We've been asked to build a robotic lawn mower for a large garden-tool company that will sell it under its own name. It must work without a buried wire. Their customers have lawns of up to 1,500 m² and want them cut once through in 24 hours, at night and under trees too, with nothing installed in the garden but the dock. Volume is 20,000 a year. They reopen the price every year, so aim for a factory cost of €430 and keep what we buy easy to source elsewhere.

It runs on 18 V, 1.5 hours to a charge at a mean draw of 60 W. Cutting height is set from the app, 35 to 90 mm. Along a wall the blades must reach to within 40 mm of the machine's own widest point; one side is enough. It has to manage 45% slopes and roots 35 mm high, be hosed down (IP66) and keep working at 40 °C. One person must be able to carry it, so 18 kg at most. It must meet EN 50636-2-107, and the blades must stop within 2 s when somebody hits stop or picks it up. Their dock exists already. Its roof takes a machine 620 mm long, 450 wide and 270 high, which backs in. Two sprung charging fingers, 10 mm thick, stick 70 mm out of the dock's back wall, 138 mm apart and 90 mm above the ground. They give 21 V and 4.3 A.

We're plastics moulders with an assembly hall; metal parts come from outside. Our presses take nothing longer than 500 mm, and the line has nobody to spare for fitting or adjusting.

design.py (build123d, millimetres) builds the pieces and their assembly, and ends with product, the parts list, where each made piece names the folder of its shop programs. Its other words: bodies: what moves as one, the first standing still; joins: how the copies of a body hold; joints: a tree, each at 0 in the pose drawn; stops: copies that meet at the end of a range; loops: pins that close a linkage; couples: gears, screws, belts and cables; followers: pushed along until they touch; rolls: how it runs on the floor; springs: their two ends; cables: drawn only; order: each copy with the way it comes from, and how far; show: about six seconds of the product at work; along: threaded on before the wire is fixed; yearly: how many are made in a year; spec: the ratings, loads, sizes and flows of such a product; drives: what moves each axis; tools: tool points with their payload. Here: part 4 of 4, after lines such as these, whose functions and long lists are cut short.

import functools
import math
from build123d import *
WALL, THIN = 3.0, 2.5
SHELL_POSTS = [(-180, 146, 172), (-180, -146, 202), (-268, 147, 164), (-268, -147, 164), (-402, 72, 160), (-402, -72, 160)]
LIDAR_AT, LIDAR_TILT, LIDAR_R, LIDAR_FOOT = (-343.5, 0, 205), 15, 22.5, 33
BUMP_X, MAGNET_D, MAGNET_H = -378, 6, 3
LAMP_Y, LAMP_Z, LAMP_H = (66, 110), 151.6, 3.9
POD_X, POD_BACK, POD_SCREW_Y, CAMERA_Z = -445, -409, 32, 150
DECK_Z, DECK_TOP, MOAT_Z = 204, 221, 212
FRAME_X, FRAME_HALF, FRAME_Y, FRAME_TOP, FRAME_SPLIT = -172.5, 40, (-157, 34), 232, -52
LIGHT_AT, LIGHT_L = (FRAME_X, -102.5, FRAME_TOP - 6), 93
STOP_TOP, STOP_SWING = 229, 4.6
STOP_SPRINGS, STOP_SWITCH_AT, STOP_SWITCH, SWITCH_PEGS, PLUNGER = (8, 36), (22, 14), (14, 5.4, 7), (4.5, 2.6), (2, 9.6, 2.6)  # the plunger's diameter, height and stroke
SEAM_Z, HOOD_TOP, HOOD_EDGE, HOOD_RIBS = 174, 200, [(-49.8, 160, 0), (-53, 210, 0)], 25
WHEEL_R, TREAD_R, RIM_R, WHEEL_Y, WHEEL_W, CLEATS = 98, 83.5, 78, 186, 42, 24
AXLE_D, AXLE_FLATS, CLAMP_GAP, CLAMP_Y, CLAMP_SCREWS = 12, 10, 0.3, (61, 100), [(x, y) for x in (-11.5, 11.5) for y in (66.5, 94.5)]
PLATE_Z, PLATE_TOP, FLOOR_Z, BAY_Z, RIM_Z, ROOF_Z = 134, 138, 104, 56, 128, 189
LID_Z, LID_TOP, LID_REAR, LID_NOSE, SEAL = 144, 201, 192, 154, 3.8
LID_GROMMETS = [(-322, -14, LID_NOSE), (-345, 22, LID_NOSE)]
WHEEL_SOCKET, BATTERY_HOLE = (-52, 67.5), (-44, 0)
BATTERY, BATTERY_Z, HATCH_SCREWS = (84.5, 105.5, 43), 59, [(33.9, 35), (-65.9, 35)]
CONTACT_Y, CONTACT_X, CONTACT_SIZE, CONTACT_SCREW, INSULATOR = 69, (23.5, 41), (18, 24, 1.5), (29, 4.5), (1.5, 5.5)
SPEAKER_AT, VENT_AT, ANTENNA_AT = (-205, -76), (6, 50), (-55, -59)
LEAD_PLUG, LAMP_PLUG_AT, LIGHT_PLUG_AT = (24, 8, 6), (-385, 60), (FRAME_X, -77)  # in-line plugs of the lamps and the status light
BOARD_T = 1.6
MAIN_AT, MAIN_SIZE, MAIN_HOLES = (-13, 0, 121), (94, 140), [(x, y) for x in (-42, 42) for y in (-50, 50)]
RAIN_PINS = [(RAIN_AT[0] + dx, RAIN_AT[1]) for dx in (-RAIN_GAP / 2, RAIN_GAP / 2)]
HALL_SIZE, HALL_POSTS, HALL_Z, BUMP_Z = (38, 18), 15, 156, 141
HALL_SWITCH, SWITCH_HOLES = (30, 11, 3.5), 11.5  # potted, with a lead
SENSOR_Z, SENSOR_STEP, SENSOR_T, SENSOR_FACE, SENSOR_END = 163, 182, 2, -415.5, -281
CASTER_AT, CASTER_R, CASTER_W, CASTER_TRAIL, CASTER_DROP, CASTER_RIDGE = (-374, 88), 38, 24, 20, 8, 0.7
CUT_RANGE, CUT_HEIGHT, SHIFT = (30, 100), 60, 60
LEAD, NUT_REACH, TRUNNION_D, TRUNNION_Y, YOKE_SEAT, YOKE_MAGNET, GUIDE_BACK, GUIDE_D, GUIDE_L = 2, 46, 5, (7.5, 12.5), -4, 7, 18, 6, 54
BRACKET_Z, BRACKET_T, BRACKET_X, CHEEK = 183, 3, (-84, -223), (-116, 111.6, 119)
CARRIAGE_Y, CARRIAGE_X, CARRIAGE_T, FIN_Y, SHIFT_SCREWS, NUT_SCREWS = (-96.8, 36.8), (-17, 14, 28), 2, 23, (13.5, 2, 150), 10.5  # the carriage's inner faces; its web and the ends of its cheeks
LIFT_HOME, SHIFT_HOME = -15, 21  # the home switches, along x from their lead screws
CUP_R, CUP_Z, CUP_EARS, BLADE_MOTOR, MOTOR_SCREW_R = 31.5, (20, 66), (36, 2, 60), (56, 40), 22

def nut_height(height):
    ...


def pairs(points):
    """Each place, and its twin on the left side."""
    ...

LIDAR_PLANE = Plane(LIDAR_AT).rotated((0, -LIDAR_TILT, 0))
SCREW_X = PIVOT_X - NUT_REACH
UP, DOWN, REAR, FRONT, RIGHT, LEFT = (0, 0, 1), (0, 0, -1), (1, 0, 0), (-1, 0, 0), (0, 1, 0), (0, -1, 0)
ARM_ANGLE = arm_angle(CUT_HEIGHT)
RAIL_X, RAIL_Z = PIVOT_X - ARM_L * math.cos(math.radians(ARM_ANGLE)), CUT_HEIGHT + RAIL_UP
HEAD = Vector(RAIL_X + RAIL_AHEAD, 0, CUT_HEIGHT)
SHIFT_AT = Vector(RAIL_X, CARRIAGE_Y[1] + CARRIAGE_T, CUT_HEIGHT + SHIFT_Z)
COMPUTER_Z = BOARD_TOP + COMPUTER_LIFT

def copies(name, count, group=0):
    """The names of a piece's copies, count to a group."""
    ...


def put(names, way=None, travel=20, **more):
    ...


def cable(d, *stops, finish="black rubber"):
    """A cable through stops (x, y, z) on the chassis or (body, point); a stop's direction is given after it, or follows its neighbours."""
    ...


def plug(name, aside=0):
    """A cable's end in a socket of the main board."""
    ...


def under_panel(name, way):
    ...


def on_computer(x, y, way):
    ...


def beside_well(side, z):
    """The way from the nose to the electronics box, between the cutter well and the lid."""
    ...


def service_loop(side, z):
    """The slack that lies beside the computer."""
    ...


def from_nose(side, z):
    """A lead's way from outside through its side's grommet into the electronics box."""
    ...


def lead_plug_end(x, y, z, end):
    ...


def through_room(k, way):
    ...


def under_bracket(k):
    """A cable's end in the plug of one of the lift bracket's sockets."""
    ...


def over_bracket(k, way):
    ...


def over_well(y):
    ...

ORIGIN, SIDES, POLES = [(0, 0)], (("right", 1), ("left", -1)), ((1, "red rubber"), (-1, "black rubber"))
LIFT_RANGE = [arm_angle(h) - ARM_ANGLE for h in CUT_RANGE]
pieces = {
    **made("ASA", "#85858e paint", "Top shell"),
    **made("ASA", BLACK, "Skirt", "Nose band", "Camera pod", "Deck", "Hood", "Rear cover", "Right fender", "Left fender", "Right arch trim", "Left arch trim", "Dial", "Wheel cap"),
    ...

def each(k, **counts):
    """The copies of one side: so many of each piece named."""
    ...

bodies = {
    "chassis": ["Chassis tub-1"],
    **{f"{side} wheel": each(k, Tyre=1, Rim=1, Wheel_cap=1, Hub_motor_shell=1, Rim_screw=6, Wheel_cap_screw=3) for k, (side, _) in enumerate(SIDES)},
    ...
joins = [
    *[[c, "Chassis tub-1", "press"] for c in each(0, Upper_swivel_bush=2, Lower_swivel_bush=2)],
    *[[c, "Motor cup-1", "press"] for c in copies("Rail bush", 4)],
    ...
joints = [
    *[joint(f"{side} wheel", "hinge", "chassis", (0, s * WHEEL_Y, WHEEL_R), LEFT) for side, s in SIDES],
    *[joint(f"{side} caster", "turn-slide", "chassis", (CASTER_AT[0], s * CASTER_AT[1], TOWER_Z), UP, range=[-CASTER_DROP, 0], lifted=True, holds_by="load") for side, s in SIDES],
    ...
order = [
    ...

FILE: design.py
    *[step for k, (side, _) in enumerate(SIDES) for step in (
        {"group": f"{side} roller", "steps": [
            put(f"Caster wheel-{k + 1}"), put(f"Caster tyre-{k + 1}", RIGHT, 30), put([f"Caster bearing {r} ring-{2 * k + 1}" for r in ("inner", "outer")], RIGHT), put(f"Bearing spacer-{k + 1}", LEFT),
            put([f"Caster bearing {r} ring-{2 * k + 2}" for r in ("inner", "outer")], LEFT)]},
        {"group": f"{side} caster", "steps": [
            put(f"Caster fork-{k + 1}"), put(f"Caster stem-{k + 1}", UP), put(f"Stem magnet-{k + 1}", UP), put(f"@{side} roller", DOWN, 60), put(copies("Fork spacer", 2, k), DOWN, 45),
            put(f"Caster axle screw-{k + 1}", RIGHT, 50), put(f"Caster axle nut-{k + 1}", LEFT)]},
        put(f"@{side} caster", DOWN, 60), put(f"Stem clip-{k + 1}", FRONT, 8))],
    put(copies("Caster switch", 2), UP), put(copies("Caster switch screw", 4), UP),
    put(["Right arch trim-1", "Left arch trim-1"], UP, 90), put(copies("Trim screw", 4), DOWN),
    {"group": "hood", "steps": [put("Hood-1"), put(["Right fender-1", "Left fender-1"], UP), put(copies("Fender screw", 6), UP), put(copies("Stop spring", 2), UP),
                                *[put(each(k, Stop_switch=1, Stop_switch_plunger=1), UP) for k in (0, 1)]]},
    {"group": "panel", "steps": [put("Panel board-1"), put(["Dial encoder-1", "Dial encoder shaft-1"], UP)]},
    {"group": "deck", "steps": [
        put("Deck-1"), put(["Speaker-1", "Antenna-1"], DOWN), put(copies("Keypad", 2), DOWN), put(copies("Rain electrode", 2), UP), put("Stop key-1", DOWN, 30), put("@panel", DOWN, 30), put(copies("Panel board screw", 4), DOWN), put("Dial seal-1", UP), put("Dial-1", UP),
        put("Light plug-1", UP), put("Round panel-1", UP), put(copies("Round panel screw", 4), DOWN), put("@hood", DOWN, 40), put(copies("Deck screw", 4), DOWN), put(copies("Deck grommet", 2), DOWN), put("Panel gasket-1", DOWN)]},
    put("@deck", UP, 60), put(copies("Deck ear screw", 4), UP), put(copies("Hood screw", 2), DOWN),
    {"group": "frame", "steps": [put("Trim frame-1"), put("Frame window-1", UP), put("Light strip-1", UP), put("Status light-1", DOWN)]},
    {"group": "shell", "steps": [put("Top shell-1"), put("Side strip-1", RIGHT), put("Side strip-2", LEFT), put("@frame", UP), put(copies("Frame screw", 4), DOWN)]},
    put("@shell", UP, 130), put(copies("Shell screw", len(SHELL_POSTS)), DOWN),
    {"group": "skirt", "steps": [put("Skirt-1"), put("Bump magnet-1", UP)]},
    put("@skirt", DOWN, 140), put(copies("Skirt screw", 4), DOWN),
    put("Rear cover-1", REAR, 90), put(copies("Cover screw", 4), DOWN), put("Rear grille-1", REAR),
    *[step for k, (side, s) in enumerate(SIDES) for step in (
        {"group": f"{side} wheel", "steps": [
            put(f"Rim-{k + 1}"), put(f"Tyre-{k + 1}", (0, s, 0), 50), put(each(k, Hub_motor_shell=1, Hub_motor_stator=1), (0, -s, 0), 40), put(copies("Rim screw", 6, k), (0, s, 0)),
            put(f"Wheel cap-{k + 1}", (0, s, 0)), put(copies("Wheel cap screw", 3, k), (0, -s, 0))]},
        put(f"@{side} wheel", DOWN, 200), put(f"Axle clamp-{k + 1}", DOWN, 50), put(copies("Axle clamp screw", 4, k), DOWN))],
    {"group": "disc", "steps": [put("Blade disc-1"), put(copies("Blade nut", 3), DOWN), put(copies("Blade", 3), DOWN), put(copies("Blade screw", 3), DOWN)]},
    put("@disc", DOWN), put(copies("Disc screw", 3), DOWN), put("Side guard-1", DOWN), put(copies("Guard screw", 3), DOWN),
    {"group": "battery", "steps": [put("Battery-1"), put("Battery pad-1", UP)]},
    {"group": "hatch", "steps": [put("Battery hatch-1"), put("Hatch gasket-1", UP)]},
    put("@battery", DOWN, 60), put("@hatch", DOWN), put(copies("Hatch screw", 4), DOWN),
]

# Rails: the pack, 18 V (21 V full), comes by an XT60 plug (30 A) through a 20 A fuse and the power switch to +BATT: 11 A at the rated loads, 20 A at their peaks.
# +12V 2 A and +5V 3 A from two step-down converters; +3V3 0.2 A from a linear regulator.
# Power switch: two MOSFETs that the power key or the dock turns on and the controller holds on. Off, nothing draws from the pack, and the drives wake only after the PIN is dialled.
# Hub motors (2.4 A, 4.5 A peak) and blade motor (5 A, 10 A peak): a three-phase bridge each on +BATT; one cable carries phases and Hall lines through a sealed socket, and ends in two plugs.
# Lift and shift motors: an H-bridge each on +12V_DRIVE, which limits them to 0.36 A; their encoder lines share the motor's cable, and both home switches (+3V3) share the shift motor's socket.
# Stop key: it opens two normally closed switches, so a broken lead stops the mower too. One drops the latch of +12V_DRIVE, which feeds all high-side gates and both H-bridges and stays off
# until the controller arms it again; the other goes to the controller, which brakes blade and wheels with the low sides.
# Caster switches: +3V3, on while their magnets are up, to inputs of the controller. Bump Hall board: +3V3 and I2C; it reads how far and which way the skirt has moved.
# Head lamps and status light: +12V, each by a low-side switch and an in-line plug. Rain electrodes: an analogue input, by the panel's cable.
# Lidar: +BATT through its own 2 A fuse and switch; its two Ethernet pairs go straight to the computer. Computer: +5V and a serial line; camera (USB), speaker (on its amplifier) and antenna hang on it.
# Dock: 21 V 4.3 A through the contacts, a diode, the charge switch and a shunt; the controller reads the dock's voltage, the current and the pack's thermistor.
# The dock itself turns the charge switch on and the controller can pull it off, so a mower whose pack has cut itself off still wakes and charges.
# The nose's leads are taped along the lid's walls and end in a service loop, so they are plugged with the lid held up; the deck's leads go down through the lid's hatch with a loop of their own.
cables = [
    *[cable(5, ("chassis", (-AXLE_D / 2, s * 105, WHEEL_R), (-1, 0, -0.3)), (-29, s * 97, 90), ("chassis", (WHEEL_SOCKET[0] + 4.2, s * (WHEEL_SOCKET[1] + 5.6), 90), (-0.6, -0.8 * s, 0))) for _, s in SIDES],
    *[cable(5, ("chassis", (WHEEL_SOCKET[0], s * (WHEEL_SOCKET[1] + 2), FLOOR_Z + 7), (0, 0.4 * s, 1)), ("chassis", (-50, s * 76, 132), UP), ("chassis", (-32, s * 70, 158), (1, -0.3 * s, 0)), plug(f"{side} wheel")) for side, s in SIDES],
    cable(4.5, ("cutter head", HEAD + Vector(0, BLADE_MOTOR[0] / 2, CUP_Z[1] - 4.5), RIGHT), ("cutter head", HEAD + Vector(0, 37, CUP_Z[1] - 4.5), RIGHT), (-187, 68, 124), (-168, 89, 126), (-149, 80, 128), (-145, 62, 138), under_bracket(0)),
    cable(4.5, over_bracket(0, (0.8, -0.6, 0.8)), (-134, 46, 193), *over_well(36), plug("blade")),
    cable(3.5, ("rail frame", SHIFT_AT + Vector(9, 48, 0), REAR), (-203, 89, 119), (-186, 88, 134), (-186, 66, 143), under_bracket(1)),
    cable(2, ("rail frame", SHIFT_AT + Vector(SHIFT_HOME + HALL_SWITCH[1] / 2, -CARRIAGE_T - 2, 5), REAR), ("rail frame", SHIFT_AT + Vector(34, 6, 7), RIGHT), (-204, 72, 126), (-192, 76, 140), (-190, 62, 146), under_bracket(1)),
    cable(2, ("chassis", (SCREW_X + LIFT_HOME, HALL_SWITCH[0] / 2, BRACKET_Z - BRACKET_T - 2), RIGHT), (-164, 38, 174), (-173, 52, 158), (-182, 57, 150), under_bracket(1)),
    cable(3.5, over_bracket(1, (0.6, 0.6, 0.7)), (-172, 70, 193), (-146, 72, 193), *over_well(52), plug("shift")),
    cable(3.5, ("chassis", (SCREW_X - 66, -11, 194), LEFT), ("chassis", (SCREW_X - 48, -27, 193), REAR), *over_well(-30), plug("lift")),
    *[cable(d, ("chassis", LIDAR_PLANE.offset(-LIDAR_FOOT).origin, -LIDAR_PLANE.z_dir), ("chassis", (*LID_GROMMETS[0][:2], LID_NOSE - 1.5), (0.3, -0.2, -1)), (-305, -30, 144), *beside_well(-1, z), *service_loop(-1, z + 8), *end)
      for d, z, end in ((2.5, 158, [(-44, -54, 158), plug("lidar")]), (3.5, 162, [on_computer(-10, -37, DOWN)]))],  # power and Ethernet
    cable(3, ("chassis", (SENSOR_FACE, 0, CAMERA_Z - 1), REAR), ("chassis", (-398, 0, 157.5), REAR), ("chassis", (-372, 6, 157.5), (1, 0.4, 0)), (-355, 16, 160), ("chassis", (*LID_GROMMETS[1][:2], LID_NOSE - 1.5), (0.3, 0, -1)), (-325, 26, 144), *beside_well(1, 160),
          *service_loop(1, 170), on_computer(-10, 37, DOWN)),
    *[cable(2.5, ("chassis", (CASTER_AT[0] + HALL_SWITCH[1] / 2, s * CASTER_AT[1], HALL_Z + 2), (1, -0.5 * s, 0.3)), *from_nose(s, 154), (-32, s * 56, 148), plug(f"{side} nose")) for side, s in SIDES],
    *[cable(2, ("chassis", (-421.5, s * 88, LAMP_Z), (1, -s, 0)), (-414, s * 72, 148), (-408, s * 61, 143), lead_plug_end(LAMP_PLUG_AT[0], s * LAMP_PLUG_AT[1], PLATE_TOP, -1)) for _, s in SIDES],
    *[cable(2, lead_plug_end(LAMP_PLUG_AT[0], s * LAMP_PLUG_AT[1], PLATE_TOP, 1), (-362, s * 59, 152), *from_nose(s, 150), (-32, s * 56, 145), plug(f"{side} nose")) for side, s in SIDES],
    cable(2.5, ("chassis", (BUMP_X + 8, 0, BUMP_Z + BOARD_T + 1.5), REAR), (-320, 10, 143), *beside_well(1, 147), (-62, 82, 146), plug("bump")),
    cable(4, under_panel("main", DOWN), (-42, -36, 186), ("chassis", (-22, -52, 180), REAR), ("chassis", (-4, -65, 180), LEFT), ("chassis", (-22, -78, 178), FRONT), (-44, -70, 160), plug("panel")),
    *[cable(1.8, ("chassis", (x - STOP_SWITCH[0] / 2, y, HOOD_TOP + 3), FRONT), (2, y - 9, 203), (-8, -42, 204), through_room(0, FRONT), (-42, -62, 198), ("chassis", (-30, -66, 184), REAR), (-14, -58, 176), (-36, -50, 160), plug("stop", y / 10))
      for x, y in pairs([STOP_SWITCH_AT])],
    *[cable(1.2, ("chassis", (x, y, DECK_TOP - 7.8), DOWN), (x, y + 12, 199), under_panel("rain", UP)) for x, y in RAIN_PINS],
    cable(1.6, ("chassis", (FRAME_X, -63, LIGHT_AT[2] - 2), (-0.3, 1, -0.6)), (FRAME_X - 14, -48, 218), (FRAME_X - 28, -60, 216), (FRAME_X - 24, -75, 215), lead_plug_end(*LIGHT_PLUG_AT, MOAT_Z, -1)),
    cable(1.6, lead_plug_end(*LIGHT_PLUG_AT, MOAT_Z, 1), (-152, -64, 215), (-146, -50, 208), (-134, -64, 205), (-112, -88, 205), (-90, -90, 207), through_room(1, RIGHT), (-76, -56, 204), (-70, -26, 196), under_panel("light", UP)),
    *[cable(3.4, ("chassis", (BATTERY_HOLE[0], s * 2, BATTERY_Z + BATTERY[2] + 7), (1, 0, 0.8)), (-27, s * 14, 113), (-24, s * 42, 112), (-10, s * 54, 112), (4, s * 42, 112), (8, s * 16, 112), ("chassis", (24, s * 9, 111), REAR),
            ("chassis", (35.8, s * 14, 124), UP), ("chassis", (33, s * 14, 146), (0, -s, 0)), plug("battery", s * 3.6), finish=colour) for s, colour in POLES],  # the loop lets the pack out of its bay
    cable(1.6, ("chassis", (BATTERY_HOLE[0], 4.5, BATTERY_Z + BATTERY[2] + 7), (1, 0.6, 0.8)), (-32, 18, 113), (-28, 46, 112), (-10, 59, 112), (8, 46, 112), (14, 28, 112), ("chassis", (28, 28, 111), REAR),
          ("chassis", (36, 32, 124), UP), ("chassis", (34, 35, 138), (-1, 0.3, 0)), plug("thermistor")),
    *[cable(2.2, ("chassis", (CONTACT_SCREW[0], s * (CONTACT_Y + CONTACT_SCREW[1]), FLOOR_Z + 9), UP), (CONTACT_SCREW[0] - 2, s * 74, 134), (26, s * 54, 150), (27, 24 + s * 12, 148), plug("charge", -s * 2), finish=colour)
      for s, colour in POLES],  # each ends in a ring lug under a contact's nut, drawn to the screw
    cable(3, on_computer(10, -37, UP), ("chassis", (14, -32, 170), REAR), plug("computer")),
    cable(1.6, ("chassis", (SPEAKER_AT[0] + 14, SPEAKER_AT[1], DECK_Z + 1), REAR), (-150, -84, 205), (-112, -91, 205), (-89, -91, 207), through_room(1, RIGHT), (-70, -50, 200), (-62, 0, 186), (-50, 62, 180), *service_loop(1, 180)[1:3], (4, 46, 174), on_computer(10, 37, DOWN)),
    cable(1.2, ("chassis", (ANTENNA_AT[0] + 16, ANTENNA_AT[1], DECK_TOP - WALL - 1), DOWN), (-42, -62, 192), *service_loop(-1, 184)[1:], (-30, -44, 172), ("chassis", (MAIN_AT[0] - 23, -39, COMPUTER_Z + BOARD_T), DOWN)),
]

product = {
    "name": "Wire-free robotic lawn mower with lidar",
    "yearly": 20000,
    "pieces": pieces, "bodies": bodies, "joins": joins, "joints": joints, "order": order, "cables": cables,
    "loops": [{"between": ["lower arm", "rail frame"], "at": [RAIL_X, 0, RAIL_Z], "axis": RIGHT},
              {"between": ["upper arm", "lift nut"], "type": "slot", "at": [SCREW_X, 0, nut_height(CUT_HEIGHT)], "axis": RIGHT, "along": [math.cos(math.radians(ARM_ANGLE)), 0, -math.sin(math.radians(ARM_ANGLE))]}],
    "couples": [{"follows": "lift screw", "drive": "lift nut", "ratio": -360 / LEAD, "between": ["Lift lead screw-1", "Lift nut-1"]},
                {"follows": "shift screw", "drive": "cutter shift", "ratio": -360 / LEAD, "between": ["Shift lead screw-1", "Shift nut-1"]}],
    "stops": [{"joint": "stop key", "at": 0, "between": ["Stop key-1", "Deck-1"]}, {"joint": "stop key", "at": STOP_SWING, "between": ["Stop key-1", "Hood-1"]},
              {"joint": "cutter shift", "at": 0, "between": ["Rail bush-1", "Stop ring-3"]}, {"joint": "cutter shift", "at": SHIFT, "between": ["Rail bush-3", "Stop ring-1"]}],
    "followers": [{"joint": f"stop switch {k}", "between": [f"Stop switch plunger-{k}", "Stop key-1"], "toward": 1} for k in (1, 2)],
    "springs": [{"copy": f"Stop spring-{k + 1}", "from": ["chassis", [x, y, HOOD_TOP]], "to": ["stop key", [x, y, STOP_TOP - THIN]]} for k, (x, y) in enumerate(pairs([STOP_SPRINGS]))],
    "rolls": {"along": FRONT, "wheels": [[f"{side} {wheel}", f"{tyre}-{k + 1}"] for wheel, tyre in (("wheel", "Tyre"), ("caster wheel", "Caster tyre")) for k, (side, _) in enumerate(SIDES)]},
    "drives": [*[{"joint": f"{side} wheel", "by": each(k, Hub_motor_stator=1, Hub_motor_shell=1), "rated": 4.5, "peak": 8, "speed": 215} for k, (side, _) in enumerate(SIDES)],
               {"joint": "cutter lift", "by": ["Lift motor-1", "Lift lead screw-1"], "rated": 7, "peak": 12, "speed": 2.5},
               {"joint": "cutter shift", "by": ["Shift motor-1", "Shift lead screw-1"], "rated": 30, "peak": 45, "speed": 16},
               {"joint": "blade disc", "by": ["Blade motor stator-1", "Blade motor rotor-1"], "rated": 0.28, "peak": 0.6, "speed": 15000}],
    "tools": [{"on": "Blade disc-1", "at": list(HEAD), "payload_kg": 0}],
    "show": [{"move": {"dial": 90, "cutter lift": LIFT_RANGE[1]}, "seconds": 1}, {"light": True, "move": {"cutter lift": LIFT_RANGE[0], "blade disc": 720}, "seconds": 1},
             {"move": {"roll": 400, "blade disc": 3600}, "seconds": 1.5, "steady": True}, {"move": {"roll": 800, "cutter shift": SHIFT, "blade disc": 6480}, "seconds": 1.5, "steady": True},
             {"move": {"stop key": STOP_SWING, "blade disc": 6840}, "seconds": 0.4}, {"move": {"stop key": 0, "cutter shift": 0, "cutter lift": 0}, "seconds": 0.8}],
    "spec": {"size": [545, 405, 245], "grams": 16200, "volts": 18, "watts": 60, "run_hours": 1.5, "ip": 66},
}
